We need a basic power distribution unit for our 19 inch equipment racks: one rack unit high, four IEC 60320 C19 outlets, no metering and no network. Customers run pairs of them on separate feeds for big servers. The supply is single phase, 200 to 240 V, through an IEC 60309 32 A plug, and the floor socket can be 3 m away. Split the outlets into two halves of 16 A, with any one outlet able to take its half's full 16 A. An overload on one half must leave the other running, and each half needs switching off by hand. A sleeve or dangling cord mustn't knock one off; allow for a 50 N knock. Plan on 4,000 a year.

The rack gives you 44.45 mm of height, 450 mm between the posts, and screw holes 465.1 mm apart across and 31.75 mm apart in height. Stay within 90 mm behind the rails, as other gear sits back to back with it. Only the aisle side can be reached, so all cords and switches go there, and one person with a screwdriver must be able to swap the unit. Keep it under 3.5 kg with its cord. Our bonding straps take an M5 screw.

The room is at up to 40 °C, with no airflow you can count on. Load plugs should need 15 to 60 N to pull out. The supply cord has to pass the usual 100 N pull with no more than 2 mm of movement, and if its anchorage ever fails, earth must be the last core to go. No finger may reach anything live, and the earth path must stay under 0.1 ohm. These get stood on end in vans with things piled on top, so an end should take 200 N without staying dented.

The designer's answer:

**What has to fit across one face**

Everything the user touches must face the aisle, so the face is the scarce resource. An outlet flange takes 54 mm, a breaker 63.5 mm and the cord's bushing 27 mm. Four, two and one of these add up to 370 mm, and a body 438.1 mm long holds them in one row. A cord leaving at the back would free some face, but nobody could reach it during a swap.

The breakers lie on their sides, since 63.5 mm upright won't go into 44.45 mm. Each sits to the right of its own two outlets, so the grouping is plain. The cord comes in at the right, beside the bonding point.

Depth follows from the breaker. Its body and tabs end 54.2 mm behind the face. Flag terminals turn the leads sideways and end at 60.2 mm. A case 72 mm deep leaves about 10 mm behind them for wiring.

**Two halves of 16 A**

The line core divides in a terminal block and feeds two single-pole 16 A breakers. Each supplies two outlets in parallel. Neutral runs unswitched to all four. One 32 A breaker would drop both halves together.

I choose hydraulic-magnetic breakers. A thermal one trips earlier in a warm box, while these respond to the coil's current. At 16 A a 20 A breaker would run at only 80% of its rating, but a half could then carry 20 A for good, a quarter more than an outlet is rated for. That can overheat the outlet, so both breakers are rated 16 A; whether they hold full load and the servers' inrush is to be tested.

The cord is 3.65 m of 3 x 6 mm², and the inside leads are 4 mm².

**A steel box thin enough for its cord bushing**

The case is DC01 steel, which takes welded studs, carries earth and sheds heat. An aluminium extrusion with end plates would need every window machined and its studs fitted some other way.

Two things limit the sheet's thickness. Chassis and cover have about 0.11 m² of sheet, so 1.2 mm weighs 0.11 x 1.2 x 7.85 = 1.04 kg. At 2 mm they would gain 0.69 kg and take the unit to about 3.6 kg. At 1.5 mm, two powder coats of 0.07 make the face 1.64 mm, and the snap-in bushing takes 1.6 at most. At 1.2 mm the painted face is 1.34.

At 4,000 a year the chassis is turret-punched and folded on a press brake, with one bend radius and reliefs at the corners. Top, face, back, ends and two long lips are one piece. Lips on the ends too would stop the brake's punch, so the end lips are small stampings, spot-welded in. They tie each end wall to the cover, which otherwise would leave that wall's lower edge free.

Sheet of 1.2 mm is too thin for a useful thread, so the holes are drawn into tapped collars: 2.4 mm of thread for M3, 2.5 mm for M4. That is only 0.6 to 0.8 of a diameter, so tightening torques must be kept low. The ten cover screws have undercut heads 1.1 mm high, which sink flush in the 1.2 mm cover.

**Outlets that also join the wiring**

Bought C19 outlets would save two moulds and a die. With one push-on tab per pole, though, every link to the next outlet needs a splice or a doubled terminal. I make the outlet, so that each contact ends in an eye that takes both the arriving lead and the one going on. This choice isn't costed.

Body and cap are moulded in PBT-GF30 V0. The body screws to the face from the front. Its block is 28 x 20 mm at the root and drafts to about 27.5 x 19.5, inside the standard's size.

The contacts are 0.8 mm phosphor bronze, stamped and tinned, 48,000 a year. Two leaves close to 0.7 mm and are spread by a 2 mm blade. I estimate 13 N a leaf. Six leaves press with 78 N in all, so friction of 0.27 to 0.63 gives a pull of 21 to 49 N. Ribs hold each contact's mouth behind its slot, a ledge takes the pull, and the cap takes the push.

**Keeping a half switched on**

The handle swings 41° either way, left for on. There it lies in a moulded hood 14.5 mm high, with its tip at -3 + 19 cos 41° + 2.75 = 14.1 mm, so 0.4 mm below the rim. A flat plate with no hood would leave it standing proud. One breaker screw holds the guard, and two ribs in the face's opening stop it turning.

**Cord and earth**

The bushing snaps into a 23 mm hole with flats 21 mm apart, so the face takes pull, push and twist. Line and neutral go to the block by short loops, while the earth core makes a longer one behind it. I estimate 51 to 64 mm of slack in the live cores and 98 mm in earth.

The cord's earth has its own nut on a welded stud. The outlets' earth lead goes under a second nut, and the cover has its own earth lead. Stud seats and the bonding point are masked from the powder. An M5 clinch nut sits behind the face, so that the bonding screw draws it into the sheet. A polycarbonate film covers the back wall behind the terminals.

**Getting into the rack**

Two loose brackets of 2 mm steel, one part for both ends, take four M4 screws each. Button screws would need a 2.5 mm hex key, so these are cross-recessed, with low heads of 2.2 mm. Across the heads the unit measures 438.1 + 2 x (2 + 0.5 + 2.2) = 447.5 mm, or just under 448 with paint, so it passes the posts.

**Order of assembly**

1. Weld the studs to the flat blank and fold it. Press in the bonding nut, weld in the end lips, press in the back's earth stud, coat, and stick in the film.
2. Fit the cover's earth lead and the terminal block.
3. Snap in the cord with its bushing; connect its cores, earth loop last, then the outlets' earth lead.
4. Put the flags on the breakers, then swing these in from below; notches in the rear lip let the terminals past. Add guards and screws.
5. Load contacts into the outlets, cap them and fit them from the front. Solder and clamp the leads.
6. Connect and screw on the cover. Test polarity, earth, insulation and breakers.

**Check against the brief**

- Outlets, supply, two 16 A halves: met by layout and ratings, but switching off is missed: single-pole breakers leave the outlets live on a reversed supply or one between two live lines. Tripping, and switching off by hand inside the hood, are to be tested.
- Cord reach of 3 m: met, 3.65 m.
- Rack fit: met. About 43.9 mm high with paint, just under 448 mm between posts, holes 465.1 by 31.75 mm, 70 mm behind the rails.
- Swap from the aisle with a screwdriver: met, for the four rack screws and for the eight cross-recessed ones in the new unit's loose brackets. Loads must be moved and unplugged first.
- Under 3.5 kg: met, about 2.9 kg with brackets, of which cord and plug are 1.41 kg.
- Plug pull of 15 to 60 N: 21 to 49 N estimated, to be tested.
- Cord, 100 N and 2 mm, earth last: to be tested.
- Knock of 50 N: the handle lies below the hood's rim when on; the hood's strength is to be tested.
- End load of 200 N: about 100 MPa estimated against a yield of at least 140, to be tested.
- Finger safety: met at the outlets. Slots are 2.4 mm high and the contacts start 4.9 mm behind the block's face. Met elsewhere too: no other opening is wider than the bonding nut's 5 mm, too narrow for a finger.
- Earth under 0.1 ohm: the cord gives 0.0175 x 3.65 / 6 = 0.011 ohm and the leads little more. Joints are to be tested.
- Room at 40 °C: an estimated 8 W with 20 A coils. Coils for 16 A have up to (20 / 16)² = 1.56 times the resistance, so at most 12.5 W over 0.108 m² of skin, at 8 W/m²K, warms it by about 14 K. Gear close above and below would leave only 0.045 m² free, and so about 35 K; the heat inside has to be worked out for that position too. To be tested.
- M5 bonding point: met.
- Volume of 4,000 a year: the processes suit it; tooling isn't costed.

The weak spots stay open. The contact leaves are estimated at 490 MPa against a yield of 550; how far they slacken with heat and repeated plugging must be worked out before release, and the leaves reshaped if they lose their grip. The hood leaves only about 5 mm beside the handle for fingertips, and must be widened if a hand can't switch off inside it. With neutral unswitched, a socket wired the wrong way round would leave the outlets live with the breakers off, and so would a 200 V supply taken between two live lines. Each half therefore needs a two-pole breaker. At 2 x 19 = 38 mm high in a 40 mm space it shuts the leads' way over it, so wiring, guard, fitting and heat have to be worked out anew.

The model that follows doesn't have the two-pole breakers yet. Please don't release it before they are in; they guard against shock and fire.

design.py (build123d, millimetres) builds the pieces and their assembly, and ends with product, the parts list, where each made piece names the folder of its shop programs. Its other words: bodies: what moves as one, the first standing still; joins: how the copies of a body hold; joints: a tree, each at 0 in the pose drawn; holds_by: the pair that keeps a setting, or hand, or load; stops: copies that meet at the end of a range; cables: drawn only; order: each copy with the way it comes from, and how far; show: about six seconds of the product at work; beside: lies by the product; yearly: how many are made in a year; spec: the ratings, loads, sizes and flows of such a product; turn: leaves its place by turning; tools: tool points with their payload. Part 1 of 2:

FILE: design.py
"""Basic 1U rack power distribution unit: 32 A in, two breakers, four C19 outlets."""
from math import copysign, cos, radians, sin, tan

from build123d import *


# Case
LENGTH, DEPTH, HEIGHT = 438.1, 72, 43.6
SHEET, BEND_R = 1.2, 1.2
OUTER_R = SHEET + BEND_R
MID = HEIGHT / 2
LIP, LIP_SCREW = 12.5, 8  # return lips for the cover, and its screws' distance from the wall
NOTCH_L, NOTCH_D = 50, 4  # in the rear lip, where a breaker's terminals swing past
CORNER_GAP, LIP_GAP, RELIEF = 0.3, 0.5, 0.5  # open corners with bend reliefs
COVER_L, COVER_W, COVER_R = 434, 71, 2
END_LIP_W, END_LIP_H = DEPTH - 2 * (LIP + LIP_GAP), 23  # the ends' lips are spot-welded in, since the brake's punch can't pass them
END_LIP_X, END_LIP_SCREWS, END_LIP_HOLE, END_LIP_CORNER = LENGTH / 2 - SHEET, 32, 6, 1  # its holes go over the end's lower collars
LIP_SCREWS = [(x, y) for x in (-170, 0, 170) for y in (LIP_SCREW, DEPTH - LIP_SCREW)]
COVER_SCREWS = LIP_SCREWS + [(i * (END_LIP_X - LIP_SCREW), (DEPTH + j * END_LIP_SCREWS) / 2) for i in (-1, 1) for j in (-1, 1)]
COLLAR_H = {3: 1.2, 4: 1.3}  # tapped collars, threads of 0.6 to 0.8 d: tighten M4 to 1.2 N m, M3 to 0.5, through plastic to 0.3
END_PITCH = 25.4  # square of four M4 holes in each end
M3_CLEAR, M4_CLEAR, M5_BORE = 3.4, 4.5, 5.3
SINK_D, SINK_HOLE, SUNK_H = 5.8, 4.1, 1.1  # for an undercut M3 head, which is lower than the cover is thick

# Places along the face
OUTLET_X = (-183.5, -124, 5.5, 65)
BREAKER_X = (-60, 133)
GRIP_X = 186
BOND_X, BOND_Z, BOND_D = 211.5, 34.5, 6.4  # the shank of an M5 self-clinching nut, for a bonding strap to the rack
BOND_SHANK, BOND_BODY_D, BOND_BODY_H = 0.9, 8.7, 2  # its body lies behind the face, so that the screw draws it into the sheet

# Outlet, IEC 60320 C19; z = 0 is the case's face
DRAFT, PLAY = 0.6, 0.2  # draft of the mouldings, and their play a side
FLANGE_W, FLANGE_H, FLANGE_R, FLANGE_T, FLANGE_EDGE, OUTLET_SCREWS = 54, 35, 8, 3, 0.4, 45
GROOVE_W, GROOVE_H, GROOVE_R = 35.5, 28, 7
BLOCK_W, BLOCK_H, BLOCK_R = 28, 20, 4  # at its root: the draft lies inside the standard's size
POLES = {"live": (-6.5, 4, 180), "neutral": (6.5, 4, 0), "earth": (0, -4, 180)}  # slot, and its contact's turn
SLOT_W, EARTH_SLOT_W, SLOT_H = 6.4, 7, 2.4
SLOT_LEAD = 0.4  # lead-in for the blades
WINDOW_W, WINDOW_H, WINDOW_R = 38, 30.6, 3  # opening in the case
WALL, FACE_T, FLOOR_Z, COLLAR_Z = 1.5, 2.4, -19, -28.5
ROOMS_W, ROOMS_H, ROOMS_R, SHELF, RIB = 25.4, 17, 2.5, 1, 1.4  # contact rooms
STOP_Y, STOP_L, STOP_Z, LEDGE_X, LEDGE_L, END_PLAY = 8.4, 2.2, -24, 5.4, 3.2, 0.1  # ribs in them
GUIDES = ((3.45, 0.05), (-3.45, 0.1))  # ribs that centre a contact on its slot: place, and play a side (more where the contact spreads)
GUIDE_W, GUIDE_END, GUIDE_LEAD = 1, 4.5, 0.4
CAP_T, CAP_SCREWS, BOSS_D = 2.4, 24.4, 4.8  # two screws draw the cap tight; it takes the plug's push, 75 N at most
CAP_SCREW_D, CAP_SCREW_L, CAP_CLEAR, PILOT_D, PILOT_L = 2.2, 9.5, 2.5, 1.9, 8

# Contact of spring-temper strip, in the outlet's frame
STRIP, STRIP_R, TAB_W = 0.8, 1.6, 6.8
LEAF_W, LEAF_TIP_W, LEAF_FILLET = 5, 3.8, 0.8  # tapered, so that the tips open between the guide ribs
LEAF_Y, WEB_X = 2.45, 5.85  # middle of each leaf, outside of the web that joins them
WEB_FRONT, WEB_BACK, TAB_END, TAB_CHAMFER = -17, -27, -41, 0.8
EYE_Z, EYE_L, EYE_W = -36.5, 5.6, 2.8  # the solder eye takes two conductors of 4 mm2
LEAF_ROOT, LEAF_IN, LEAF_RUN = 1.2, 9.1, 10.5  # the leaves close to 0.7; each presses a blade of 2 with about 13 N
LEAF_OUT, LEAF_TIP = 36, 2  # their tips open to 3, and so lie hidden behind the slot's edges

# Breaker and its guard; z = 0 is the case's face
BREAKER_L, BREAKER_W, BREAKER_D, BREAKER_SCREWS, BREAKER_TABS, BREAKER_TAB_L = 63.5, 19, 45, 52.4, 35, 8
PUSH_ON_W, PUSH_ON_T, DETENT_D, DETENT_Z = 6.3, 0.8, 1.7, 4  # its tabs, IEC 61210
PIVOT_Z, THROW = -3, 41  # the handle leans right when off, and lies 0.4 below the guard's rim when on
HUB_R, HUB_PLAY, GUARD_PLAY, GUARD_SLOT_R = 9, 0.3, 0.6, 10
HANDLE_L, HANDLE_W, HANDLE_ROOT, HANDLE_TIP = 19, 6.4, 4, 5.5
OPENING_L, OPENING_W, OPENING_R = 28, 16, 1  # opening in the case
PLATE_X0, PLATE_X1, PLATE_W, PLATE_T = -29.3, 14.7, 19.6, 2.5
HOOD_X0, HOOD_KNEE, HOOD_X1, HOOD_H, HOOD_TOE, HOOD_WALL = -22.3, -11, -0.4, 14.5, 3.3, 1.4

# Cord and wiring
CORD_D, GRIP_D, GRIP_T = 15.5, 27, 5
GRIP_HOLE, GRIP_FLATS, GRIP_TAIL, GRIP_BARB, GRIP_BITE = 23, 21, 12, 0.6, 1  # the bushing snaps into a hole with two flats
GRIP_PANEL = 1.6  # between its head and its barb: room for the face with both coats
SHEATH_Y, CORE_D, LEAD_D = 15, 5, 4  # cores of 6 mm2, leads of 4 mm2
STUD_X, STUD_Y, STUD_D, STUD_L, STUD_FLANGE, STUD_FOOT = 93, 50, 5, 20, 10, 1  # the cord's earth, under the top, where a socket reaches it
STRAP_X, STRAP_Z = -21, 14  # stud in the back for the cover's earth lead
LUG_T, LUG_PALM, LUG_L = 1.7, {4: 8.5, 6: 9.5}, {4: 15.75, 6: 18.25}  # ring terminals by the wire's section
LUG_TUBE, LUG_BORE, LUG_BARREL = {4: 4.8, 6: 5.5}, {4: 3.1, 6: 3.8}, {4: 7, 6: 8}  # their barrels
TOOTH_T, TOOTH_BORE, EARTH_NUT_H, WASHER_T = {3: 0.4, 4: 0.5, 5: 0.6}, {3: 3.2, 4: 4.3, 5: M5_BORE}, 4.7, 0.5
SECOND_LUG = STUD_FOOT + 2 * TOOTH_T[5] + LUG_T + EARTH_NUT_H  # the cord's earth has a nut of its own
FLAG_GRIP, FLAG_W, FLAG_WIRE = 7.5, 7.6, 3  # push-on terminals on the breakers, one lead each
SPLITTER_X, SPLITTER_Y = 177, DEPTH / 2  # the cores loop in from the right, the leads run out straight over the breaker
SPLITTER_EARS, SPLITTER_POLES, SPLITTER_WIRE, SPLITTER_FOOT = 33, 11, 7.5, 3
LINER_L, LINER_H, LINER_T, LINER_R, LINER_HOLE, LINER_Z = 400, 35, 0.5, 3, 12, 22.5
PLUG_AT, PLUG_L = (370, -110, 31), 140

# Bracket for a 19 inch rack, 1U, supplied loose
RACK_W, RACK_HOLES, RACK_PITCH, RACK_SLOT = 482.6, 465.1, 31.75, (10, 7)
BRACKET_T, BRACKET_R, BRACKET_L, BRACKET_CORNER = 2, 2, 57, 2
KIT_Y, KIT_X, KIT_SCREWS_X, KIT_SCREWS_PITCH = DEPTH + 15, (-60, 0), 40, 12  # the kit lies behind the case
LOW_HEAD_D, LOW_HEAD_H = 7.6, 2.2  # on their toothed washers the screws' heads pass between posts 450 apart
EAR, EAR_HOLE = (RACK_W - LENGTH) / 2, (RACK_HOLES - LENGTH) / 2

UP = (Align.CENTER, Align.CENTER, Align.MIN)
DOWN = (Align.CENTER, Align.CENTER, Align.MAX)


def face_screws():
    return [x + side * OUTLET_SCREWS / 2 for x in OUTLET_X for side in (-1, 1)]


def grip_hole():
    with BuildSketch() as hole:
        Circle(GRIP_HOLE / 2)
        Rectangle(GRIP_FLATS, GRIP_HOLE, mode=Mode.INTERSECT)
    return hole.sketch


def make_chassis():
    with BuildPart() as ends:
        with BuildSketch(Plane.XZ.offset(-SHEET - CORNER_GAP)), Locations((0, SHEET)):
            RectangleRounded(LENGTH, 2 * (HEIGHT - SHEET), OUTER_R)
            RectangleRounded(LENGTH - 2 * SHEET, 2 * (HEIGHT - 2 * SHEET), BEND_R, mode=Mode.SUBTRACT)
            Rectangle(LENGTH - 2 * OUTER_R, 2 * HEIGHT, mode=Mode.SUBTRACT)
            Rectangle(LENGTH, HEIGHT, align=(Align.CENTER, Align.MAX), mode=Mode.SUBTRACT)
        extrude(amount=-(DEPTH - 2 * (SHEET + CORNER_GAP)))
        with Locations((0, 0, SHEET), (0, DEPTH, SHEET)):
            Box(LENGTH, 2 * (LIP + LIP_GAP), 2 * OUTER_R, mode=Mode.SUBTRACT)  # room for the long lips
    with BuildPart() as chassis:
        with BuildSketch(Plane.YZ):
            with Locations((DEPTH / 2, SHEET + (HEIGHT - SHEET) / 2)):
                RectangleRounded(DEPTH, HEIGHT - SHEET, OUTER_R)
                RectangleRounded(DEPTH - 2 * SHEET, HEIGHT - 3 * SHEET, BEND_R, mode=Mode.SUBTRACT)
                Rectangle(DEPTH - 2 * LIP, HEIGHT, align=(Align.CENTER, Align.MAX), mode=Mode.SUBTRACT)
        extrude(amount=LENGTH / 2, both=True)
        with Locations((0, DEPTH / 2, HEIGHT)), GridLocations(LENGTH, 0, 2, 1):
            Box(2 * OUTER_R, DEPTH, 2 * OUTER_R, mode=Mode.SUBTRACT)
        add(ends.part)
        with Locations((0, DEPTH / 2, HEIGHT)), GridLocations(LENGTH, DEPTH, 2, 2):
            Box(*[2 * (OUTER_R + RELIEF)] * 3, mode=Mode.SUBTRACT)  # corner reliefs
        with Locations(*[(x, DEPTH - LIP, SHEET) for x in BREAKER_X]):
            Box(NOTCH_L, 2 * NOTCH_D, 2 * SHEET, mode=Mode.SUBTRACT)
        with BuildSketch(Plane.XZ):
            with Locations(*[(x, MID) for x in OUTLET_X]):
                RectangleRounded(WINDOW_W, WINDOW_H, WINDOW_R)
            with Locations(*[(x, MID) for x in BREAKER_X]):
                RectangleRounded(OPENING_L, OPENING_W, OPENING_R)
                with GridLocations(BREAKER_SCREWS, 0, 2, 1):
                    Circle(M3_CLEAR / 2)
            with Locations((GRIP_X, MID)):
                add(grip_hole())
            with Locations((BOND_X, BOND_Z)):
                Circle(BOND_D / 2)
        extrude(amount=-SHEET, mode=Mode.SUBTRACT)
        with Locations(on_back()):
            Cylinder(STUD_D / 2, SHEET, align=DOWN, mode=Mode.SUBTRACT)
        m3 = [Location((x, 0, MID), (-90, 0, 0)) for x in face_screws()] + [Location((x, y, SHEET)) for x, y in LIP_SCREWS]
        m4 = [Location((side * LENGTH / 2, DEPTH / 2, MID), (0, -90 * side, 0)) * spot
              for side in (-1, 1) for spot in GridLocations(END_PITCH, END_PITCH, 2, 2).local_locations]
        for thread, places in ((3, m3), (4, m4)):
            with Locations(*places):
                Cylinder((thread + SHEET) / 2, SHEET + COLLAR_H[thread], align=UP)
                Cylinder(thread / 2, SHEET + COLLAR_H[thread], align=UP, mode=Mode.SUBTRACT)
    return chassis.part


def make_cover():
    with BuildPart() as cover:
        with BuildSketch(), Locations((0, DEPTH / 2)):
            RectangleRounded(COVER_L, COVER_W, COVER_R)
            Circle(STUD_D / 2, mode=Mode.SUBTRACT)  # its earth stud
        extrude(amount=SHEET)
        with Locations(*[Location((x, y, 0), (180, 0, 0)) for x, y in COVER_SCREWS]):
            CounterSinkHole(SINK_HOLE / 2, SINK_D / 2, SHEET, 90)
    return cover.part


def make_liner():
    with BuildPart() as liner:
        with BuildSketch():
            RectangleRounded(LINER_L, LINER_H, LINER_R)
            with Locations((STRAP_X, STRAP_Z - LINER_Z)):
                Circle(LINER_HOLE / 2, mode=Mode.SUBTRACT)
        extrude(amount=LINER_T)
    return liner.part


def bent_angle(width, leg, flange, thickness, radius, corner):
    """The leg lies on z = 0, the flange stands at y = 0."""
    with BuildPart() as angle:
        with BuildSketch(Plane.YZ) as section:
            Polygon((0, 0), (leg, 0), (leg, thickness), (thickness, thickness), (thickness, flange), (0, flange), align=None)
            fillet(section.vertices().sort_by_distance((0, 0))[0], radius + thickness)
            fillet(section.vertices().sort_by_distance((thickness, thickness))[0], radius)
        extrude(amount=width / 2, both=True)
        fillet(angle.edges().filter_by(Axis.Z).group_by(Axis.Y)[-1] + angle.edges().filter_by(Axis.Y).group_by(Axis.Z)[-1], corner)
    return angle.part


def make_end_lip():
    """Its leg is welded inside an end wall; two cover screws in its flange tie that wall to the rest of the case."""
    with BuildPart() as lip:
        add(bent_angle(END_LIP_W, END_LIP_H, LIP, SHEET, BEND_R, END_LIP_CORNER))
        with Locations((0, MID - END_PITCH / 2 - SHEET, SHEET)), GridLocations(END_PITCH, 0, 2, 1):
            Hole(END_LIP_HOLE / 2)
        with Locations(Location((0, 0, LIP_SCREW), (-90, 0, 0))), GridLocations(END_LIP_SCREWS, 0, 2, 1):
            Cylinder((3 + SHEET) / 2, SHEET + COLLAR_H[3], align=UP)
            Cylinder(3 / 2, SHEET + COLLAR_H[3], align=UP, mode=Mode.SUBTRACT)
    return lip.part


def make_bracket():
    """One part for both ends; its flange is the ear."""
    with BuildPart() as bracket:
        add(bent_angle(HEIGHT, BRACKET_L, EAR, BRACKET_T, BRACKET_R, BRACKET_CORNER))
        with Locations((0, DEPTH / 2, BRACKET_T)), GridLocations(END_PITCH, END_PITCH, 2, 2):
            Hole(M4_CLEAR / 2)
        with BuildSketch(Plane.XZ), Locations((0, EAR_HOLE)), GridLocations(RACK_PITCH, 0, 2, 1):
            SlotOverall(*RACK_SLOT, rotation=90)
        extrude(amount=-BRACKET_T, mode=Mode.SUBTRACT)
    return bracket.part


def outlet_rooms():
    """The rooms behind the block's face, at their open end: three for contacts, two that save plastic."""
    with BuildSketch() as rooms:
        RectangleRounded(ROOMS_W, ROOMS_H, ROOMS_R)
        Rectangle(ROOMS_W, SHELF, mode=Mode.SUBTRACT)
        Rectangle(RIB, ROOMS_H, align=(Align.CENTER, Align.MIN), mode=Mode.SUBTRACT)
        with GridLocations(ROOMS_W / 2 + RIB, 0, 2, 1):
            Rectangle(RIB, ROOMS_H, align=(Align.CENTER, Align.MAX), mode=Mode.SUBTRACT)
        corners = [v for v in rooms.vertices() if abs(v.X) < ROOMS_W / 2 - ROOMS_R - 0.1 or abs(v.Y) < SHELF]
        fillet(corners, 0.5)
    return rooms.sketch


def outlet_groove():
    """The room for the C20 plug's shroud."""
    with BuildPart() as groove:
        with BuildSketch(Plane.XY.offset(FLANGE_T)):
            RectangleRounded(GROOVE_W, GROOVE_H, GROOVE_R)
        extrude(amount=FLOOR_Z - FLANGE_T, taper=DRAFT)
        with BuildSketch(Plane.XY.offset(FLOOR_Z)):
            RectangleRounded(BLOCK_W, BLOCK_H, BLOCK_R)
        extrude(amount=FLANGE_T - FLOOR_Z, taper=DRAFT, mode=Mode.SUBTRACT)
    return groove.part


def funnel(width, height, depth, lead):
    """A slot down from z = 0, with a lead-in at its mouth."""
    with BuildPart() as slot:
        with BuildSketch():
            Rectangle(width + 2 * lead, height + 2 * lead)
        extrude(amount=-lead, taper=45)
        Box(width, height, depth, align=DOWN)
    return slot.part


def outlet_guides():
    """Four ribs round one contact, beside its leaves. Their seats hold the web over its whole length, and so have no draft."""
    front, back = FLANGE_T - FACE_T, WEB_BACK + PLAY
    with BuildPart() as guides:
        with BuildSketch(Plane.XY.offset(back)), Locations(*[(x, 0) for x, play in GUIDES]):
            Rectangle(GUIDE_W, 2 * GUIDE_END)
        extrude(amount=front - back, taper=-DRAFT)
        for x, play in GUIDES:
            seat = LEAF_Y + STRIP / 2 + play
            half = [(seat - (front - WEB_FRONT) * tan(radians(DRAFT)), front), (seat, WEB_FRONT), (seat, back + 2 * GUIDE_LEAD), (seat + GUIDE_LEAD, back)]
            with BuildSketch(Plane.YZ.offset(x)):
                Polygon(*[(-y, z) for y, z in half], *half[::-1], align=None)
            extrude(amount=GUIDE_W, both=True, mode=Mode.SUBTRACT)
    return guides.part


def cap_outline():
    """The outlet's collar with its two screw bosses."""
    with BuildSketch() as outline:
        RectangleRounded(BLOCK_W, BLOCK_H, BLOCK_R)
        SlotCenterToCenter(CAP_SCREWS, BOSS_D, rotation=90)
        fillet([v for v in outline.vertices() if abs(v.X) < BOSS_D and abs(v.Y) < BLOCK_H / 2 + 0.1], 1)
    return outline.sketch


def make_outlet():
    with BuildPart() as outlet:
        with BuildSketch():
            RectangleRounded(FLANGE_W, FLANGE_H, FLANGE_R)
        extrude(amount=FLANGE_T, taper=1)
        fillet(outlet.edges().group_by(Axis.Z)[-1], FLANGE_EDGE)
        with BuildSketch():  # skirt
            RectangleRounded(WINDOW_W - 2 * PLAY, WINDOW_H - 2 * PLAY, GROOVE_R + 1)
        extrude(amount=FLOOR_Z - WALL, taper=DRAFT)
        with BuildSketch(Plane.XY.offset(FLOOR_Z - WALL)):  # collar
            add(cap_outline())
        extrude(amount=COLLAR_Z - FLOOR_Z + WALL, taper=DRAFT)
        add(outlet_groove(), mode=Mode.SUBTRACT)
        with BuildSketch(Plane.XY.offset(COLLAR_Z)):
            add(outlet_rooms())
        extrude(amount=FLANGE_T - FACE_T - COLLAR_Z, taper=DRAFT, mode=Mode.SUBTRACT)
        with BuildSketch(Plane.XY.offset(FLANGE_T - FACE_T)):  # ribs that keep a leaf from being bent too far
            with Locations(*[(x, copysign(STOP_Y, y)) for x, y, turn in POLES.values()]):
                Rectangle(RIB, STOP_L)
        extrude(amount=STOP_Z - FLANGE_T + FACE_T, taper=DRAFT)
        with BuildSketch(Plane.XY.offset(FLANGE_T - FACE_T)):  # ledges that take the plug's pull from the webs
            with Locations(*contact_places()), Locations((LEDGE_X, 0)):
                Rectangle(LEDGE_L, RIB)
        extrude(amount=WEB_FRONT + END_PLAY - FLANGE_T + FACE_T, taper=DRAFT)
        with Locations(*contact_places()):
            add(outlet_guides())
        for name, (x, y, turn) in POLES.items():
            with Locations((x, y, FLANGE_T)):
                add(funnel(EARTH_SLOT_W if name == "earth" else SLOT_W, SLOT_H, FACE_T, SLOT_LEAD), mode=Mode.SUBTRACT)
        with Locations((0, 0, COLLAR_Z)), GridLocations(0, CAP_SCREWS, 1, 2):
            Cylinder(PILOT_D / 2, PILOT_L, align=UP, mode=Mode.SUBTRACT)
        with Locations((0, 0, FLANGE_T)), GridLocations(OUTLET_SCREWS, 0, 2, 1):
            CounterSinkHole(M3_CLEAR / 2, SINK_D / 2, FLANGE_T, 90)
    return outlet.part


def contact_places():
    return [Location((x, y, 0), (0, 0, turn)) for x, y, turn in POLES.values()]


def cap_slot():
    """The way for one tab: wide through the spigot, close through the plate."""
    width, height, lead = TAB_W + PLAY, STRIP + PLAY, 0.5
    with BuildPart() as slot:
        with Locations((0, LEAF_Y, COLLAR_Z)):
            add(funnel(width, height, CAP_T, lead))
            Box(width + 2 * lead, height + 2 * lead, WEB_BACK - COLLAR_Z, align=UP)
    return slot.part


def make_cap():
    with BuildPart() as cap:
        with BuildSketch(Plane.XY.offset(COLLAR_Z)):
            add(cap_outline())
        extrude(amount=-CAP_T, taper=2)
        with BuildSketch(Plane.XY.offset(COLLAR_Z)):  # spigots shut the contacts in and lengthen the creepage
            for room in outlet_rooms().faces().sort_by(SortBy.AREA)[-3:]:
                add(Face(room.outer_wire().offset_2d(-PLAY)))
        extrude(amount=WEB_BACK - COLLAR_Z, taper=2)
        with Locations(*contact_places()):
            add(cap_slot(), mode=Mode.SUBTRACT)
        with Locations((0, 0, COLLAR_Z)), GridLocations(0, CAP_SCREWS, 1, 2):
            Hole(CAP_CLEAR / 2)
    return cap.part

def make_contact():
    """Two sprung leaves joined by a web; one of them runs on as a solder tab."""
    mean_r = STRIP_R + STRIP / 2
    with BuildPart() as contact:
        with BuildSketch(Plane.YZ):
            with BuildLine():
                root = Line((LEAF_Y, WEB_FRONT), (LEAF_Y, WEB_FRONT + LEAF_ROOT))
                knee = JernArc(root @ 1, root % 1, mean_r, LEAF_IN)
                run = PolarLine(knee @ 1, LEAF_RUN, 90 + LEAF_IN)
                nose = JernArc(run @ 1, run % 1, mean_r, -LEAF_OUT)
                PolarLine(nose @ 1, LEAF_TIP, 90 + LEAF_IN - LEAF_OUT)
            trace(line_width=STRIP)
            mirror(about=Plane.YZ)
        extrude(amount=LEAF_W / 2, both=True)
        with BuildSketch(Plane.XZ):
            tip = contact.part.bounding_box().max.Z
            Polygon((-LEAF_W / 2, WEB_FRONT), (LEAF_W / 2, WEB_FRONT), (LEAF_W / 2, WEB_FRONT + LEAF_ROOT), (LEAF_TIP_W / 2, tip),
                    (-LEAF_TIP_W / 2, tip), (-LEAF_W / 2, WEB_FRONT + LEAF_ROOT), align=None)
        extrude(amount=2 * LEAF_Y, both=True, mode=Mode.INTERSECT)
        with BuildSketch(Plane.XY.offset(WEB_BACK)):
            RectangleRounded(2 * WEB_X, 2 * LEAF_Y + STRIP, STRIP_R + STRIP)
            RectangleRounded(2 * (WEB_X - STRIP), 2 * LEAF_Y - STRIP, STRIP_R, mode=Mode.SUBTRACT)
            with Locations((-TAB_W / 2, 0)):
                Rectangle(WEB_X, 4 * LEAF_Y, align=(Align.MAX, Align.CENTER), mode=Mode.SUBTRACT)
        extrude(amount=WEB_FRONT - WEB_BACK)
        fillet(contact.edges().filter_by(Axis.Y).filter_by_position(Axis.Z, WEB_FRONT - 0.1, WEB_FRONT + 0.1)
               .filter_by_position(Axis.X, -LEAF_W / 2 - 0.1, LEAF_W / 2 + 0.1), LEAF_FILLET)
        with Locations((0, LEAF_Y, WEB_BACK)):
            Box(TAB_W, STRIP, WEB_BACK - TAB_END, align=DOWN)
        chamfer(contact.edges().filter_by(Axis.Y).group_by(Axis.Z)[0], TAB_CHAMFER)
        with BuildSketch(Plane.XZ), Locations((0, EYE_Z)):
            SlotOverall(EYE_L, EYE_W, rotation=90)
        extrude(amount=-2 * LEAF_Y, mode=Mode.SUBTRACT)
    return contact.part

def make_guard():
    with BuildPart() as hood:
        with BuildSketch():
            with Locations((HOOD_X0, 0)):
                Rectangle(HOOD_X1 - HOOD_X0, PLATE_W, align=(Align.MIN, Align.CENTER))
        extrude(amount=HOOD_H, taper=DRAFT)
        with BuildSketch(Plane.XY.offset(PLATE_T)):
            with Locations((HOOD_X0 + HOOD_WALL, 0)):
                Rectangle(HOOD_X1 - HOOD_X0, PLATE_W - 2 * HOOD_WALL, align=(Align.MIN, Align.CENTER))
        extrude(amount=HOOD_H, taper=-DRAFT, mode=Mode.SUBTRACT)
        with BuildSketch(Plane.XZ):
            Polygon((HOOD_KNEE, HOOD_H), (HOOD_X1, HOOD_TOE), (HOOD_X1, HOOD_H), align=None)
        extrude(amount=PLATE_W, both=True, mode=Mode.SUBTRACT)
    with BuildPart() as guard:
        with BuildSketch(), Locations((PLATE_X0, 0)):
            Rectangle(PLATE_X1 - PLATE_X0, PLATE_W, align=(Align.MIN, Align.CENTER))
        extrude(amount=PLATE_T, taper=DRAFT)
        add(hood.part)
        with BuildSketch(), GridLocations(0, OPENING_W - 2 * PLAY - RIB, 1, 2):  # ribs locate it in the case's opening
            Rectangle(OPENING_L - 3 * OPENING_R, RIB)
        extrude(amount=PLAY - SHEET, taper=3)
        with Locations(Location((0, 0, PIVOT_Z), (90, 0, 0))):  # slot for the handle's throw
            Cylinder(GUARD_SLOT_R, HANDLE_W + 2 * GUARD_PLAY, mode=Mode.SUBTRACT)
        with Locations((-BREAKER_SCREWS / 2, 0, PLATE_T)):
            Hole(M3_CLEAR / 2)
    return guard.part


def make_breaker():
    with BuildPart() as pocket:  # its two floors are the handle's stops
        with BuildSketch(Plane.XZ), Locations((0, PIVOT_Z)):
            Circle(HUB_R + HUB_PLAY)
            drop = 2 * HUB_R * tan(radians(THROW))
            Polygon((0, 0), (-2 * HUB_R, -drop), (2 * HUB_R, -drop), align=None, mode=Mode.SUBTRACT)
            Circle(1.6)
        extrude(amount=HANDLE_W / 2 + 0.15, both=True)
    with BuildPart() as breaker:
        with Locations((0, 0, -SHEET)):
            Box(BREAKER_L, BREAKER_W, BREAKER_D, align=DOWN)
            with GridLocations(BREAKER_SCREWS, 0, 2, 1):
                Hole(1.5, 8)
        add(pocket.part, mode=Mode.SUBTRACT)
        with Locations(Location((0, 0, PIVOT_Z), (90, 0, 0))):
            Cylinder(1.3, HANDLE_W + 6.2, mode=Mode.SUBTRACT)
        add(make_breaker_tabs(), mode=Mode.SUBTRACT)
    return breaker.part


def make_breaker_tabs():
    with BuildPart() as tabs:
        with Locations((0, 0, -SHEET - BREAKER_D)), GridLocations(BREAKER_TABS, 0, 2, 1):
            Box(PUSH_ON_W, PUSH_ON_T, 2 * BREAKER_TAB_L)
            with Locations((0, 0, DETENT_Z - BREAKER_TAB_L)):
                Cylinder(DETENT_D / 2, PUSH_ON_T, rotation=(90, 0, 0), mode=Mode.SUBTRACT)
    return tabs.part


def make_handle():
    """Upright about its pivot; at either end of the throw one shoulder lies flush in the guard's slot."""
    flush = PLATE_T - PIVOT_Z
    with BuildPart() as handle:
        with BuildSketch(Plane.XZ):
            Circle(HUB_R)
            Rectangle(2 * HUB_R, HUB_R, align=(Align.CENTER, Align.MAX), mode=Mode.SUBTRACT)
            for lean in (-THROW, THROW):
                with Locations(Rot(Z=lean) * Pos(0, flush)):
                    Rectangle(3 * HUB_R, HUB_R, align=(Align.CENTER, Align.MIN), mode=Mode.SUBTRACT)
            Circle(1.5)
            Polygon((-HANDLE_ROOT / 2, 0), (HANDLE_ROOT / 2, 0), (HANDLE_ROOT / 2, flush), (HANDLE_TIP / 2, HANDLE_L),
                    (-HANDLE_TIP / 2, HANDLE_L), (-HANDLE_ROOT / 2, flush), align=None)
            with Locations((0, HANDLE_L)):
                Circle(HANDLE_TIP / 2)
        extrude(amount=HANDLE_W / 2, both=True)
        Cylinder(1.25, HANDLE_W + 6, rotation=(90, 0, 0))
    return handle.part


def make_grip():
    """Strain-relief bushing: its halves are closed round the cord with pliers, and snap into the face from outside."""
    with BuildPart() as grip:
        Cylinder(GRIP_HOLE / 2 - 0.1, GRIP_PANEL, align=DOWN)
        with Locations((0, 0, -GRIP_TAIL)):  # the barb
            Cone(GRIP_HOLE / 2 - 1, GRIP_HOLE / 2 + GRIP_BARB, GRIP_TAIL - GRIP_PANEL, align=UP)
        Box(GRIP_FLATS - PLAY, GRIP_D, GRIP_TAIL, align=DOWN, mode=Mode.INTERSECT)
        Box(GRIP_D, 2 * GRIP_BARB, GRIP_TAIL, align=DOWN, mode=Mode.SUBTRACT)  # the split between its halves
        Cylinder(GRIP_D / 2, GRIP_T, align=UP)
        fillet(grip.edges().group_by(Axis.Z)[-1], 1.5)
        Hole(CORD_D / 2)
        with Locations((0, 0, -GRIP_TAIL / 2)), GridLocations(0, CORD_D, 1, 2):  # ridges that bite into the sheath
            Cylinder(GRIP_BITE, CORD_D / 2, rotation=(0, 90, 0))
        with Locations((CORD_D / 2, -1, GRIP_T)):
            Box(3, 3, GRIP_T - 1, align=DOWN, mode=Mode.SUBTRACT)
    return grip.part


def make_nut(thread, flats, height):
    with BuildPart() as nut:
        with BuildSketch():
            RegularPolygon(flats / 2, 6, major_radius=False)
            Circle(thread / 2, mode=Mode.SUBTRACT)
        extrude(amount=height)
    return nut.part


def make_plug():
    """IEC 60309, 32 A, two poles and earth; the cord enters at z = 0."""
    with BuildPart() as plug:
        with BuildSketch(Plane.XZ):
            Polygon((CORD_D / 2, 0), (15, 0), (18, 22), (22, 24), (31, 60), (31, PLUG_L - 46), (28.5, PLUG_L - 46), (28.5, PLUG_L), (25, PLUG_L),
                    (25, PLUG_L - 46), (0, PLUG_L - 46), (0, 20), (CORD_D / 2, 20), align=None)
        revolve(axis=Axis.Z)
        with Locations((29, 0, PLUG_L)):
            Box(4, 5, 46, align=DOWN)  # key, at the earth pin
        add(make_plug_pins(), mode=Mode.SUBTRACT)
    return plug.part


def make_plug_pins():
    with BuildPart() as pins:
        for turn, d, tip in ((0, 8, 1), (120, 6, 5), (240, 6, 5)):
            with Locations(Rot(Z=turn) * Pos(12.5, 0, 60)):
                Cylinder(d / 2, PLUG_L - 60 - tip, align=UP)
            fillet(pins.edges(Select.LAST).group_by(Axis.Z)[-1], 2)
    return pins.part


def make_splitter():
    """The terminal block in which line and neutral divide."""
    with BuildPart() as housing:
        Box(SPLITTER_EARS + 8, 9, SPLITTER_FOOT, align=UP)
        Box(2 * SPLITTER_POLES + 1, 20, SPLITTER_WIRE + 12, align=UP)
        with GridLocations(SPLITTER_EARS, 0, 2, 1):
            Hole(M3_CLEAR / 2)
            Cylinder(2.5, 1.5, align=UP, mode=Mode.SUBTRACT)
        with Locations((0, 0, SPLITTER_WIRE)):
            with GridLocations(SPLITTER_POLES, 0, 2, 1):
                Box(8, 20, 8, mode=Mode.SUBTRACT)
            with GridLocations(SPLITTER_POLES, 8, 2, 2):
                Cylinder(3, 12, align=UP, mode=Mode.SUBTRACT)
    return housing.part


def make_splitter_clamps():
    with BuildPart() as clamps:
        with Locations((0, 0, SPLITTER_WIRE)):
            with GridLocations(SPLITTER_POLES, 8, 2, 2):
                Cylinder(2.8, 8, align=UP)
                with Locations((0, 0, 8)):
                    Box(0.8, 6, 2, mode=Mode.SUBTRACT)
            with GridLocations(SPLITTER_POLES, 0, 2, 1):
                Box(8, 15, 8)
                Cylinder(2.8, 15, rotation=(90, 0, 0), mode=Mode.SUBTRACT)
    return clamps.part


def make_flag():
    """Push-on flag terminal; the tab's tip is at z = 0, the lead comes from +x."""
    with BuildPart() as flag:
        Box(FLAG_W, 2.6, FLAG_GRIP, align=UP)
        Box(PUSH_ON_W, PUSH_ON_T - 0.04, FLAG_GRIP, align=UP, mode=Mode.SUBTRACT)  # its curls spring onto the tab
        Box(FLAG_W, 4, FLAG_WIRE + 2, align=DOWN)
        with Locations((0, 0, -FLAG_WIRE)):
            Cylinder(1.4, FLAG_W, rotation=(0, 90, 0), mode=Mode.SUBTRACT)
    return flag.part


def make_flag_sleeve():
    with BuildPart() as sleeve:
        with Locations((0, 0, FLAG_GRIP)):
            Box(FLAG_W + 2, 5.2, FLAG_GRIP + FLAG_WIRE + 3, align=DOWN)
            Box(FLAG_W, 4, FLAG_GRIP + FLAG_WIRE + 2, align=DOWN, mode=Mode.SUBTRACT)
        with Locations((0, 0, -FLAG_WIRE)):
            Box(FLAG_W, LEAD_D, LEAD_D, align=(Align.MIN, Align.CENTER, Align.CENTER), mode=Mode.SUBTRACT)
    return sleeve.part


def make_lug(section):
    with BuildPart() as lug:
        Cylinder(LUG_PALM[section] / 2, LUG_T, align=UP)
        Box(LUG_L[section] - LUG_BARREL[section], LUG_TUBE[section] - 1, LUG_T, align=(Align.MIN, Align.CENTER, Align.MIN))
        Hole(M5_BORE / 2)
        with Locations(Location((LUG_L[section], 0, LUG_TUBE[section] / 2), (0, 90, 0))):
            Cylinder(LUG_TUBE[section] / 2, LUG_BARREL[section] + 1, align=DOWN)
            Cylinder(LUG_BORE[section] / 2, LUG_BARREL[section], align=DOWN, mode=Mode.SUBTRACT)
    return lug.part


def make_washer():
    with BuildPart() as washer:
        Cylinder(3.5, WASHER_T, align=UP)
        Hole(1.6)
    return washer.part


def make_lock_nut():
    with BuildPart() as nut:
        add(make_nut(3, 5.5, 2.4))
        Cylinder(2.6, 4, align=UP)
        Hole(1.5)
    return nut.part


def make_toothed_washer(thread):
    with BuildPart() as washer:
        with BuildSketch():
            Circle(thread)
            Circle(TOOTH_BORE[thread] / 2, mode=Mode.SUBTRACT)
            with PolarLocations(thread, 12):
                Rectangle(thread / 3, thread / 6, mode=Mode.SUBTRACT)
        extrude(amount=TOOTH_T[thread])
    return washer.part


def make_sunk_screw():
    with BuildPart() as screw:
        Cone(SINK_D / 2 - SUNK_H, SINK_D / 2, SUNK_H, align=DOWN)
        Cylinder(2.75, 6, align=DOWN, mode=Mode.INTERSECT)
        Cylinder(1.5, 6, align=DOWN)
        for turn in (45, -45):
            Box(3, 0.6, 2, rotation=(0, 0, turn), mode=Mode.SUBTRACT)
    return screw.part


def make_pan_screw(thread, length, head, high):
    with BuildPart() as screw:
        Cylinder(head / 2, high, align=UP)
        fillet(screw.edges().group_by(Axis.Z)[-1], high / 2)
        Cylinder(thread / 2, length, align=DOWN)
        with Locations((0, 0, high)):
            for turn in (0, 90):
                Box(thread, thread / 5, thread, rotation=(0, 0, turn), mode=Mode.SUBTRACT)
    return screw.part


def make_stud(thread, length, foot=0):
    with BuildPart() as stud:
        Cylinder(thread / 2, length, align=UP)
        if foot:
            Cylinder(foot / 2, STUD_FOOT, align=UP)
    return stud.part


def make_bonding_nut():
    with BuildPart() as nut:
        Cylinder(BOND_BODY_D / 2, BOND_BODY_H, align=UP)
        Cylinder(BOND_D / 2, BOND_SHANK, align=DOWN)
        Hole(2.5)
    return nut.part


def on_face(x, out=0, z=MID):
    return Location((x, -out, z), (90, 0, 0))


def on_back():
    """On the stud for the cover's earth lead, from the inside of the back."""
    return Location((STRAP_X, DEPTH - SHEET, STRAP_Z), (90, 0, 0))


def under_top(x, y, down=0, turn=0):
    return Location((x, y, HEIGHT - SHEET - down), (180, 0, turn))


def in_end(side):
    return Plane((side * END_LIP_X, DEPTH / 2, SHEET), x_dir=(0, -side, 0), z_dir=(-side, 0, 0)).location


def copies(name, count, first=1):
    return [f"{name}-{k}" for k in range(first, first + count)]


def thread(male, d, pitch, z0, z1, x=0):
    return {"male": male, "d": d, "pitch": pitch, "from": [x, 0, z0], "to": [x, 0, z1]}


def wire(colour, d, *stops):
    """A stop is a point, passed toward -x, or a point and a direction."""
    return {"d": d, "finish": colour, "through": [["case", list(s[:3]), list(s[3:] or (-1, 0, 0))] for s in stops]}


def eye(x, pole, end):
    """The two stops by which a lead comes from behind into a tab's eye (end 1), or leaves it toward the next outlet (end -1)."""
    slot_x, slot_y, turn = POLES[pole]
    rise = 1 if pole == "neutral" else -1
    x, y, z = x + slot_x, end * (EYE_L - EYE_W) / 2 - EYE_Z, MID + slot_y + LEAF_Y * cos(radians(turn))
    if end > 0:
        return (x + 9, y + 11, z + 3 * rise, -1, -0.4, 0), (x, y, z, -0.3, -1, -rise)
    return (x, y, z, -1, 0.2, rise), (x - 14, y + 7, z + 4 * rise, -1, 0.4, 0)


def breaker_flag(x, side):
    """The line terminal (side -1) or the load terminal (1); their barrels face each other."""
    return (x + side * (BREAKER_TABS - FLAG_W) / 2, SHEET + BREAKER_D + BREAKER_TAB_L + FLAG_WIRE, MID)


def harness():
    colours = {"live": "brown plastic", "neutral": "blue plastic", "earth": "#8fb820 plastic"}
    live, neutral, earth = colours.values()
    o1, o2, o3, o4 = OUTLET_X
    b1, b2 = BREAKER_X
    top, floor = HEIGHT - SHEET, CORD_D / 2
    ly, ny, z = SPLITTER_Y + SPLITTER_POLES / 2, SPLITTER_Y - SPLITTER_POLES / 2, top - SPLITTER_WIRE
    into, out = SPLITTER_X + 7, SPLITTER_X - 7

    def leaves(y, side):
        return (out, y + side, z), (out - 14, y + 3 * side, z + 1)

    return [
        # Cord: 3.65 m, drawn short
        wire("black rubber", CORD_D, PLUG_AT, (PLUG_AT[0] - 75, PLUG_AT[1], floor), (240, PLUG_AT[1], floor),
             (GRIP_X - 1, -62, 17, 0, 1, 0.25), (GRIP_X, -25, MID, 0, 1, 0), (GRIP_X, SHEATH_Y, MID, 0, 1, 0)),
        # Its cores, with slack to feed them in; a loop behind the block gives the earth core the most, so that a pull reaches it last
        wire(live, CORE_D, (GRIP_X + 1.5, SHEATH_Y, MID + 2.5, 0.1, 1, -0.3), (190, 34, 16, 0.1, 1, -0.4), (202, 51, 11, 1, 0.4, 0), (213, 49, 23, 0, -0.5, 1),
             (200, ly, z, -1, -0.1, 0), (into, ly, z)),
        wire(neutral, CORE_D, (GRIP_X + 1.5, SHEATH_Y, MID - 2.5, 0.2, 1, -0.3), (201, 32, 11, 1, 0.6, 0), (213, 34, 23, 0, -0.1, 1), (201, ny, z), (into, ny, z)),
        wire(earth, CORE_D, (GRIP_X - 3, SHEATH_Y, MID, -0.3, 1, -0.2), (168, 38, 13, 0, 1, 0), (190, 63, 9, 1, 0.1, 0), (206, 64, 24, 0, 0, 1),
             (190, 64, 39), (STUD_X + LUG_L[6], STUD_Y, top - STUD_FOOT - TOOTH_T[5] - LUG_TUBE[6] / 2)),
        # From the terminal block, two to a twin ferrule: line to each breaker, neutral to each bank
        wire(live, LEAD_D, *leaves(ly, 1), (b2 + 4, 55, 29, -1, 0.3, -0.5), breaker_flag(b2, -1)),
        wire(live, LEAD_D, *leaves(ly, -1), (STUD_X, 41, 39), (o3, 56, 38), (b1 + 14, 57, 31, -1, 0, -0.3), breaker_flag(b1, -1)),
        wire(neutral, LEAD_D, *leaves(ny, 1), (b2 - 25, 37, 34), (o4 + 18, 44, 33, -1, 0, -0.1), eye(o4, "neutral", 1)[1]),
        wire(neutral, LEAD_D, *leaves(ny, -1), (STUD_X, 30, 39.5), (b1, 34, 39), *eye(o2, "neutral", 1)),
        # Each breaker to its bank, earth to all outlets, links within the banks
        # Every stripped end is hooked through its tab's eye and soldered; the hook isn't drawn
        *[wire(live, LEAD_D, breaker_flag(b, 1), (b - 14, 64, 14), (b - 42, 62, 16), *eye(o, "live", 1)) for b, o in ((b1, o2), (b2, o4))],
        wire(earth, LEAD_D, (STUD_X - LUG_L[4], STUD_Y, top - SECOND_LUG - LUG_TUBE[4] / 2), (o4 - 5, 60, 23, -0.5, 0.2, -1), (o4 - 3, 50, 11, 0.6, -1, -0.1),
             eye(o4, "earth", 1)[1]),
        wire(earth, LEAD_D, eye(o3, "earth", -1)[0], (o3 - 13, 43, 13.5, -1, 0.8, 0), (b1 + 25, 52, 8), (b1 - 30, 52, 8), *eye(o2, "earth", 1)),
        *[wire(colours[pole], LEAD_D, *eye(a, pole, -1), *eye(b, pole, 1)) for a, b in ((o4, o3), (o2, o1)) for pole in POLES],
        # The cover's earth lead, with a loop that lets the cover be laid open
        wire(earth, LEAD_D, (LUG_L[4], DEPTH / 2, SHEET + TOOTH_T[5] + LUG_TUBE[4] / 2, 1, 0, 0), (48, 52, 6, 0, 1, 0.2), (25, 67, 13),
             (STRAP_X + LUG_L[4], DEPTH - SHEET - TOOTH_T[5] - LUG_TUBE[4] / 2, STRAP_Z)),
    ]


if __name__ == "__main__":
    outlet, cap, contact = make_outlet(), make_cap(), make_contact()
    breaker, tabs, handle, guard = make_breaker(), make_breaker_tabs(), make_handle(), make_guard()
    flag, sleeve, lug, bracket = make_flag(), make_flag_sleeve(), make_lug(4), make_bracket()
    end_lip, cap_screw = make_end_lip(), make_pan_screw(CAP_SCREW_D, CAP_SCREW_L, 4.2, 1.8)
    sunk, pan, rack_screw = make_sunk_screw(), make_pan_screw(3, 8, 5.6, 2.4), make_pan_screw(4, 6, LOW_HEAD_D, LOW_HEAD_H)
    washer3, washer4, washer5 = (make_toothed_washer(d) for d in (3, 4, 5))
    nut3, nut5 = make_lock_nut(), make_nut(5, 8, EARTH_NUT_H)
    weld_stud, washer, strap_stud = make_stud(3, 10, 4.5), make_washer(), make_stud(STUD_D, 10)
    strap_seats = [on_back(), Location((0, DEPTH / 2, SHEET))]
    earth_seats = [under_top(STUD_X, STUD_Y, STUD_FOOT), *strap_seats]
    lug_seats = [*[seat * Pos(Z=TOOTH_T[5]) for seat in earth_seats], under_top(STUD_X, STUD_Y, SECOND_LUG, 180)]
    contacts = [on_face(x) * place for x in OUTLET_X for place in contact_places()]
    cap_seats = [on_face(x, COLLAR_Z - CAP_T, MID + side * CAP_SCREWS / 2) * Rot(X=180) for x in OUTLET_X for side in (-1, 1)]
    flags = [on_face(x + side * BREAKER_TABS / 2, -SHEET - BREAKER_D - BREAKER_TAB_L) * Rot(Z=90 + 90 * side) for x in BREAKER_X for side in (-1, 1)]
    breaker_seats = [on_face(x + side * BREAKER_SCREWS / 2, out) for x in BREAKER_X for side, out in ((-1, PLATE_T), (1, 0))]
    ears = [under_top(SPLITTER_X, SPLITTER_Y + side * SPLITTER_EARS / 2) for side in (-1, 1)]
    block_place = under_top(SPLITTER_X, SPLITTER_Y, turn=90)
    kit = [Location((KIT_SCREWS_X + k * KIT_SCREWS_PITCH, KIT_Y, LOW_HEAD_H)) for k in range(8)]
    plug_place = Location(PLUG_AT, (0, 90, 0)) * Rot(Z=180)

    assembly = Compound(children=[
        Location() * make_chassis(),  # Chassis-1
        *[in_end(side) * end_lip for side in (-1, 1)],  # End lip
        Location() * make_cover(),  # Cover-1
        *[Location((x, y, 0), (180, 0, 0)) * sunk for x, y in COVER_SCREWS],  # Cover screw
        on_face(0, SHEET - DEPTH, LINER_Z) * make_liner(),  # Liner-1
        *[on_face(x) * outlet for x in OUTLET_X],  # Outlet body
        *[on_face(x) * cap for x in OUTLET_X],  # Outlet cap
        *[seat * cap_screw for seat in cap_seats],  # Cap screw
        *[place * contact for place in contacts],  # Outlet contact
        *[on_face(x, FLANGE_T) * sunk for x in face_screws()],  # Outlet screw
        *[on_face(x) * breaker for x in BREAKER_X],  # Breaker
        *[on_face(x) * tabs for x in BREAKER_X],  # Breaker terminals
        *[on_face(x, PIVOT_Z) * Rot(Y=THROW) * handle for x in BREAKER_X],  # Breaker handle
        *[on_face(x) * guard for x in BREAKER_X],  # Handle guard
        *[seat * washer3 for seat in breaker_seats],  # Toothed washer
        *[seat * Pos(Z=TOOTH_T[3]) * pan for seat in breaker_seats],  # Breaker screw
        on_face(GRIP_X) * make_grip(),  # Cord grip-1
        plug_place * make_plug(),  # Mains plug-1
        plug_place * make_plug_pins(),  # Mains plug pins-1
        on_face(BOND_X, -SHEET, BOND_Z) * Rot(X=180) * make_bonding_nut(),  # Bonding nut-1
        under_top(STUD_X, STUD_Y) * make_stud(STUD_D, STUD_L, STUD_FLANGE),  # Earth stud-1
        *[seat * Pos(Z=-SHEET) * strap_stud for seat in strap_seats],  # Cover earth stud
        *[seat * washer5 for seat in earth_seats],  # Earth washer
        lug_seats[0] * make_lug(6),  # Cord earth lug-1
        *[seat * lug for seat in lug_seats[1:]],  # Earth lug
        *[seat * Pos(Z=LUG_T) * washer5 for seat in lug_seats],  # Earth washer
        *[seat * Pos(Z=LUG_T + TOOTH_T[5]) * nut5 for seat in lug_seats],  # Earth nut
        *[ear * weld_stud for ear in ears],  # Weld stud
        block_place * make_splitter(),  # Terminal block-1
        block_place * make_splitter_clamps(),  # Terminal block clamps-1
        *[ear * Pos(Z=SPLITTER_FOOT) * washer for ear in ears],  # Block washer
        *[ear * Pos(Z=SPLITTER_FOOT + WASHER_T) * nut3 for ear in ears],  # Block nut
        *[place * flag for place in flags],  # Flag terminal
        *[place * sleeve for place in flags],  # Flag terminal sleeve
        *[Location((x, KIT_Y, 0)) * bracket for x in KIT_X],  # Rack bracket
        *[place * Rot(X=180) * rack_screw for place in kit],  # Bracket screw
        *[place * Pos(0, KIT_SCREWS_PITCH, -LOW_HEAD_H) * washer4 for place in kit],  # Bracket washer
    ])

BREAKER = "hydraulic-magnetic circuit breaker, 1 pole, 16 A, 250 V, toggle handle, push-on tabs"
PLUG = "mains plug IEC 60309 32 A 2P+E 6h 250 V, with 3.65 m cord 3 x 6 mm2"
BLOCK = "terminal block, 2 poles, 10 mm2, 450 V, 57 A, screw-down"
FLAG = "insulated push-on flag terminal 6.3 x 0.8, 4 mm2, 24 A"
SUNK = {"bought": "undercut countersunk cross-recess screw M3x6, head 5.5 x 1.1", "material": "steel", "finish": "blackened steel", "grams": 0.4,
        "threads": [thread(True, 3, 0.5, -SUNK_H, -6)]}
BLACK_POWDER = "#252527 paint"

FRONT, BACK, BELOW, ABOVE = [0, -1, 0], [0, 1, 0], [0, 0, -1], [0, 0, 1]
OUT_BELOW = [0, 0, -70]
LIVE = [f"Outlet contact-{k}" for k in range(1, 13) if k % 3]  # every third one is earth
LIVE += copies("Flag terminal", 4) + copies("Breaker terminals", 2) + ["Terminal block clamps-1"]
KIT = copies("Rack bracket", 2) + copies("Bracket screw", 8) + copies("Bracket washer", 8)
TILT = 35  # a breaker gets its flags on the bench, goes in handle first, and is swung up behind the face

product = {
    "name": "Basic 1U rack PDU, 32 A, four C19 outlets",
    "yearly": 4000,
    "pieces": {
        "Chassis": {"folder": "chassis", "material": "steel DC01", "finish": BLACK_POWDER},
        "End lip": {"folder": "end_lip", "material": "steel DC01", "finish": BLACK_POWDER},
        "Cover": {"folder": "cover", "material": "steel DC01", "finish": BLACK_POWDER},
        "Rack bracket": {"folder": "bracket", "material": "steel DC01", "finish": BLACK_POWDER},
        "Liner": {"folder": "liner", "material": "PC V0", "finish": "white plastic"},
        "Outlet body": {"folder": "outlet", "material": "PBT-GF30 V0", "finish": "#3c3c3e plastic"},
        "Outlet cap": {"folder": "cap", "material": "PBT-GF30 V0", "finish": "black plastic"},
        "Outlet contact": {"folder": "contact", "material": "phosphor bronze", "finish": "tin"},
        "Handle guard": {"folder": "guard", "material": "PBT-GF30 V0", "finish": "#2e2e30 plastic"},
        "Breaker": {"bought": BREAKER, "material": "bakelite", "finish": "black plastic", "grams": 90,
                    "threads": [thread(False, 3, 0.5, -SHEET, -SHEET - 8, side * BREAKER_SCREWS / 2) for side in (-1, 1)]},
        "Breaker terminals": {"bought": BREAKER, "material": "brass", "finish": "tin", "grams": 1.4},
        "Breaker handle": {"bought": BREAKER, "material": "pa66", "finish": "#29292b plastic", "grams": 1},
        "Cord grip": {"bought": f"strain relief bushing, hole {GRIP_HOLE} x {GRIP_FLATS}, panel to {GRIP_PANEL}, round cord {CORD_D}", "material": "pa6", "finish": "black plastic", "grams": 5},
        "Mains plug": {"bought": PLUG, "material": "pa6", "finish": "blue plastic", "grams": 1350},  # the grams take in the cord
        "Mains plug pins": {"bought": PLUG, "material": "brass, nickel plated", "finish": "nickel", "grams": 60},
        "Terminal block": {"bought": BLOCK, "material": "pa66", "finish": "grey plastic", "grams": 10},
        "Terminal block clamps": {"bought": BLOCK, "material": "brass", "finish": "brass", "grams": 13},
        "Flag terminal": {"bought": FLAG, "material": "brass, tinned", "finish": "tin", "grams": 1},
        "Flag terminal sleeve": {"bought": FLAG, "material": "pa66", "finish": "yellow plastic", "grams": 0.3},
        "Cord earth lug": {"bought": "bare ring terminal 6 mm2, M5", "material": "copper, tinned", "finish": "tin", "grams": 2.2},
        "Earth lug": {"bought": "bare ring terminal 4 mm2, M5", "material": "copper, tinned", "finish": "tin", "grams": 1.5},
        "Earth stud": {"bought": "earthing weld stud M5 x 20, wide flange 10, steel 4.8, copper plated", "material": "mild steel S235", "finish": "copper plated steel",
                       "grams": 3, "threads": [thread(True, STUD_D, 0.8, 2, STUD_L)]},
        "Cover earth stud": {"bought": "STUD M5x10"},
        "Earth washer": {"bought": "toothed lock washer DIN6798 M5", "material": "spring steel", "finish": "zinc steel", "grams": 0.3},
        "Earth nut": {"bought": "ISO4032 M5"},
        "Bonding nut": {"bought": "CLINCH M5"},
        "Weld stud": {"bought": "weld stud M3 x 10, ISO 13918 PT, steel 4.8, copper plated", "material": "mild steel S235", "finish": "copper plated steel",
                      "grams": 0.5, "threads": [thread(True, 3, 0.5, 2, 10)]},
        "Block washer": {"bought": "ISO7089 M3"},
        "Block nut": {"bought": "ISO10511 M3"},
        "Toothed washer": {"bought": "toothed lock washer DIN6798 M3", "material": "spring steel", "finish": "zinc steel", "grams": 0.06},
        "Breaker screw": {"bought": "ISO7045 M3x8", "finish": "zinc steel"},
        "Bracket screw": {"bought": f"low-head cross-recess screw M4x6, head {LOW_HEAD_D} x {LOW_HEAD_H}", "material": "steel", "finish": "zinc steel",
                          "grams": 1.2, "threads": [thread(True, 4, 0.7, 0, -6)]},
        "Bracket washer": {"bought": "toothed lock washer DIN6798 M4", "material": "spring steel", "finish": "zinc steel", "grams": 0.15},
        "Cap screw": {"bought": f"TAPPING {CAP_SCREW_D}x{CAP_SCREW_L}", "finish": "zinc steel"},
        "Outlet screw": SUNK,
        "Cover screw": SUNK,
    },
    "bodies": {"case": ["Chassis-1"], "left handle": ["Breaker handle-1"], "right handle": ["Breaker handle-2"]},
    "joins": [
        # Self-clinching: the sheet flows into a groove under the stud's flush head or the nut's body, which isn't drawn
        *[[part, "Chassis-1", "press"] for part in ("Cover earth stud-1", "Bonding nut-1")], ["Cover earth stud-2", "Cover-1", "press"],
        ["Liner-1", "Chassis-1", "glue"],  # self-adhesive
        *[[stud, "Chassis-1", "weld"] for stud in copies("Weld stud", 2) + ["Earth stud-1"]],  # capacitor discharge: no mark on the top
        *[[lip, "Chassis-1", "weld"] for lip in copies("End lip", 2)],  # three spot welds each, in a row above the holes
        ["Cord grip-1", "Chassis-1", "snap"],
        # Pushed on: a flag's sprung curls grip its tab, and its pip, which isn't drawn, drops into the tab's hole
        *[[flag, tab, "press"] for flag, tab in zip(copies("Flag terminal", 4), sorted(2 * copies("Breaker terminals", 2)))],
    ],
    "joints": [{"name": name, "type": "hinge", "on": "case", "moves": body, "at": [x, -PIVOT_Z, MID], "axis": [0, 0, -1], "range": [0, 2 * THROW],
                "holds_by": [f"Breaker handle-{k}", f"Breaker-{k}"]}
               for k, name, body, x in zip((1, 2), ("breaker 1", "breaker 2"), ("left handle", "right handle"), BREAKER_X)],
    "stops": [{"joint": f"breaker {k}", "at": end, "between": [f"Breaker handle-{k}", f"Breaker-{k}"]} for k in (1, 2) for end in (0, 2 * THROW)],
    "cables": harness(),
    "order": [
        {"put": ["Chassis-1"]},
        # These studs are welded to the flat blank before it is bent, since the lips would stand in the gun's way
        {"put": copies("Weld stud", 2) + ["Earth stud-1"], "from": BELOW, "travel": 50},
        {"put": ["Bonding nut-1"], "path": [[0, 20, 0], OUT_BELOW]},
        {"put": ["End lip-1"], "path": [[5, 0, 0], OUT_BELOW]},
        {"put": ["End lip-2"], "path": [[-5, 0, 0], OUT_BELOW]},
        {"put": ["Cover earth stud-1"], "from": BACK, "travel": 20},
        {"put": ["Liner-1"], "path": [[0, -12, 0], OUT_BELOW]},
        *[{"put": [part], "path": [[0, -20, 0], OUT_BELOW]} for part in ("Earth washer-2", "Earth lug-1", "Earth washer-5", "Earth nut-2")],
        {"put": ["Terminal block-1", "Terminal block clamps-1"], "from": BELOW, "travel": 50},
        {"put": copies("Block washer", 2), "from": BELOW, "travel": 50},
        {"put": copies("Block nut", 2), "from": BELOW, "travel": 50},
        {"put": ["Cord grip-1"], "from": FRONT, "travel": 25},
        {"put": ["Mains plug-1", "Mains plug pins-1"], "from": ABOVE, "travel": 70},  # it comes on its cord, whose end goes in with the grip
        *[{"put": [part], "from": BELOW, "travel": 50}
          for part in ("Earth washer-1", "Cord earth lug-1", "Earth washer-4", "Earth nut-1", "Earth lug-3", "Earth washer-7", "Earth nut-4")],
        *[step for k, x in enumerate(BREAKER_X, 1) for step in (
            {"group": f"wired breaker {k}", "steps": [{"put": [f"Breaker-{k}", f"Breaker terminals-{k}", f"Breaker handle-{k}"]},
                                                      *[{"put": [f"Flag terminal-{n}", f"Flag terminal sleeve-{n}"], "from": BACK, "travel": 15} for n in (2 * k - 1, 2 * k)]]},
            {"put": [f"@wired breaker {k}"], "turn": {"at": [x, SHEET, MID - BREAKER_W / 2], "axis": [1, 0, 0], "angle": -TILT},
             "path": [[-16, 24 * cos(radians(TILT)), -24 * sin(radians(TILT))], [0, 4, -3], OUT_BELOW]})],
        {"put": copies("Handle guard", 2), "path": [[2.2, -2.6, 0], [20, -20, 0]]},
        {"put": copies("Toothed washer", 4), "from": FRONT, "travel": 20},
        {"put": copies("Breaker screw", 4), "from": FRONT, "travel": 25},
        *[step for k in range(1, 5) for step in (
            {"group": f"outlet {k}", "steps": [{"put": [f"Outlet body-{k}"]},
                                               {"put": copies("Outlet contact", 3, 3 * k - 2), "from": BACK, "travel": 30},
                                               {"put": [f"Outlet cap-{k}"], "from": BACK, "travel": 22},
                                               {"put": copies("Cap screw", 2, 2 * k - 1), "from": BACK, "travel": 22}]},
            {"put": [f"@outlet {k}"], "from": FRONT, "travel": 45})],
        {"put": copies("Outlet screw", 8), "from": FRONT, "travel": 10},  # then the leads are soldered to the tabs
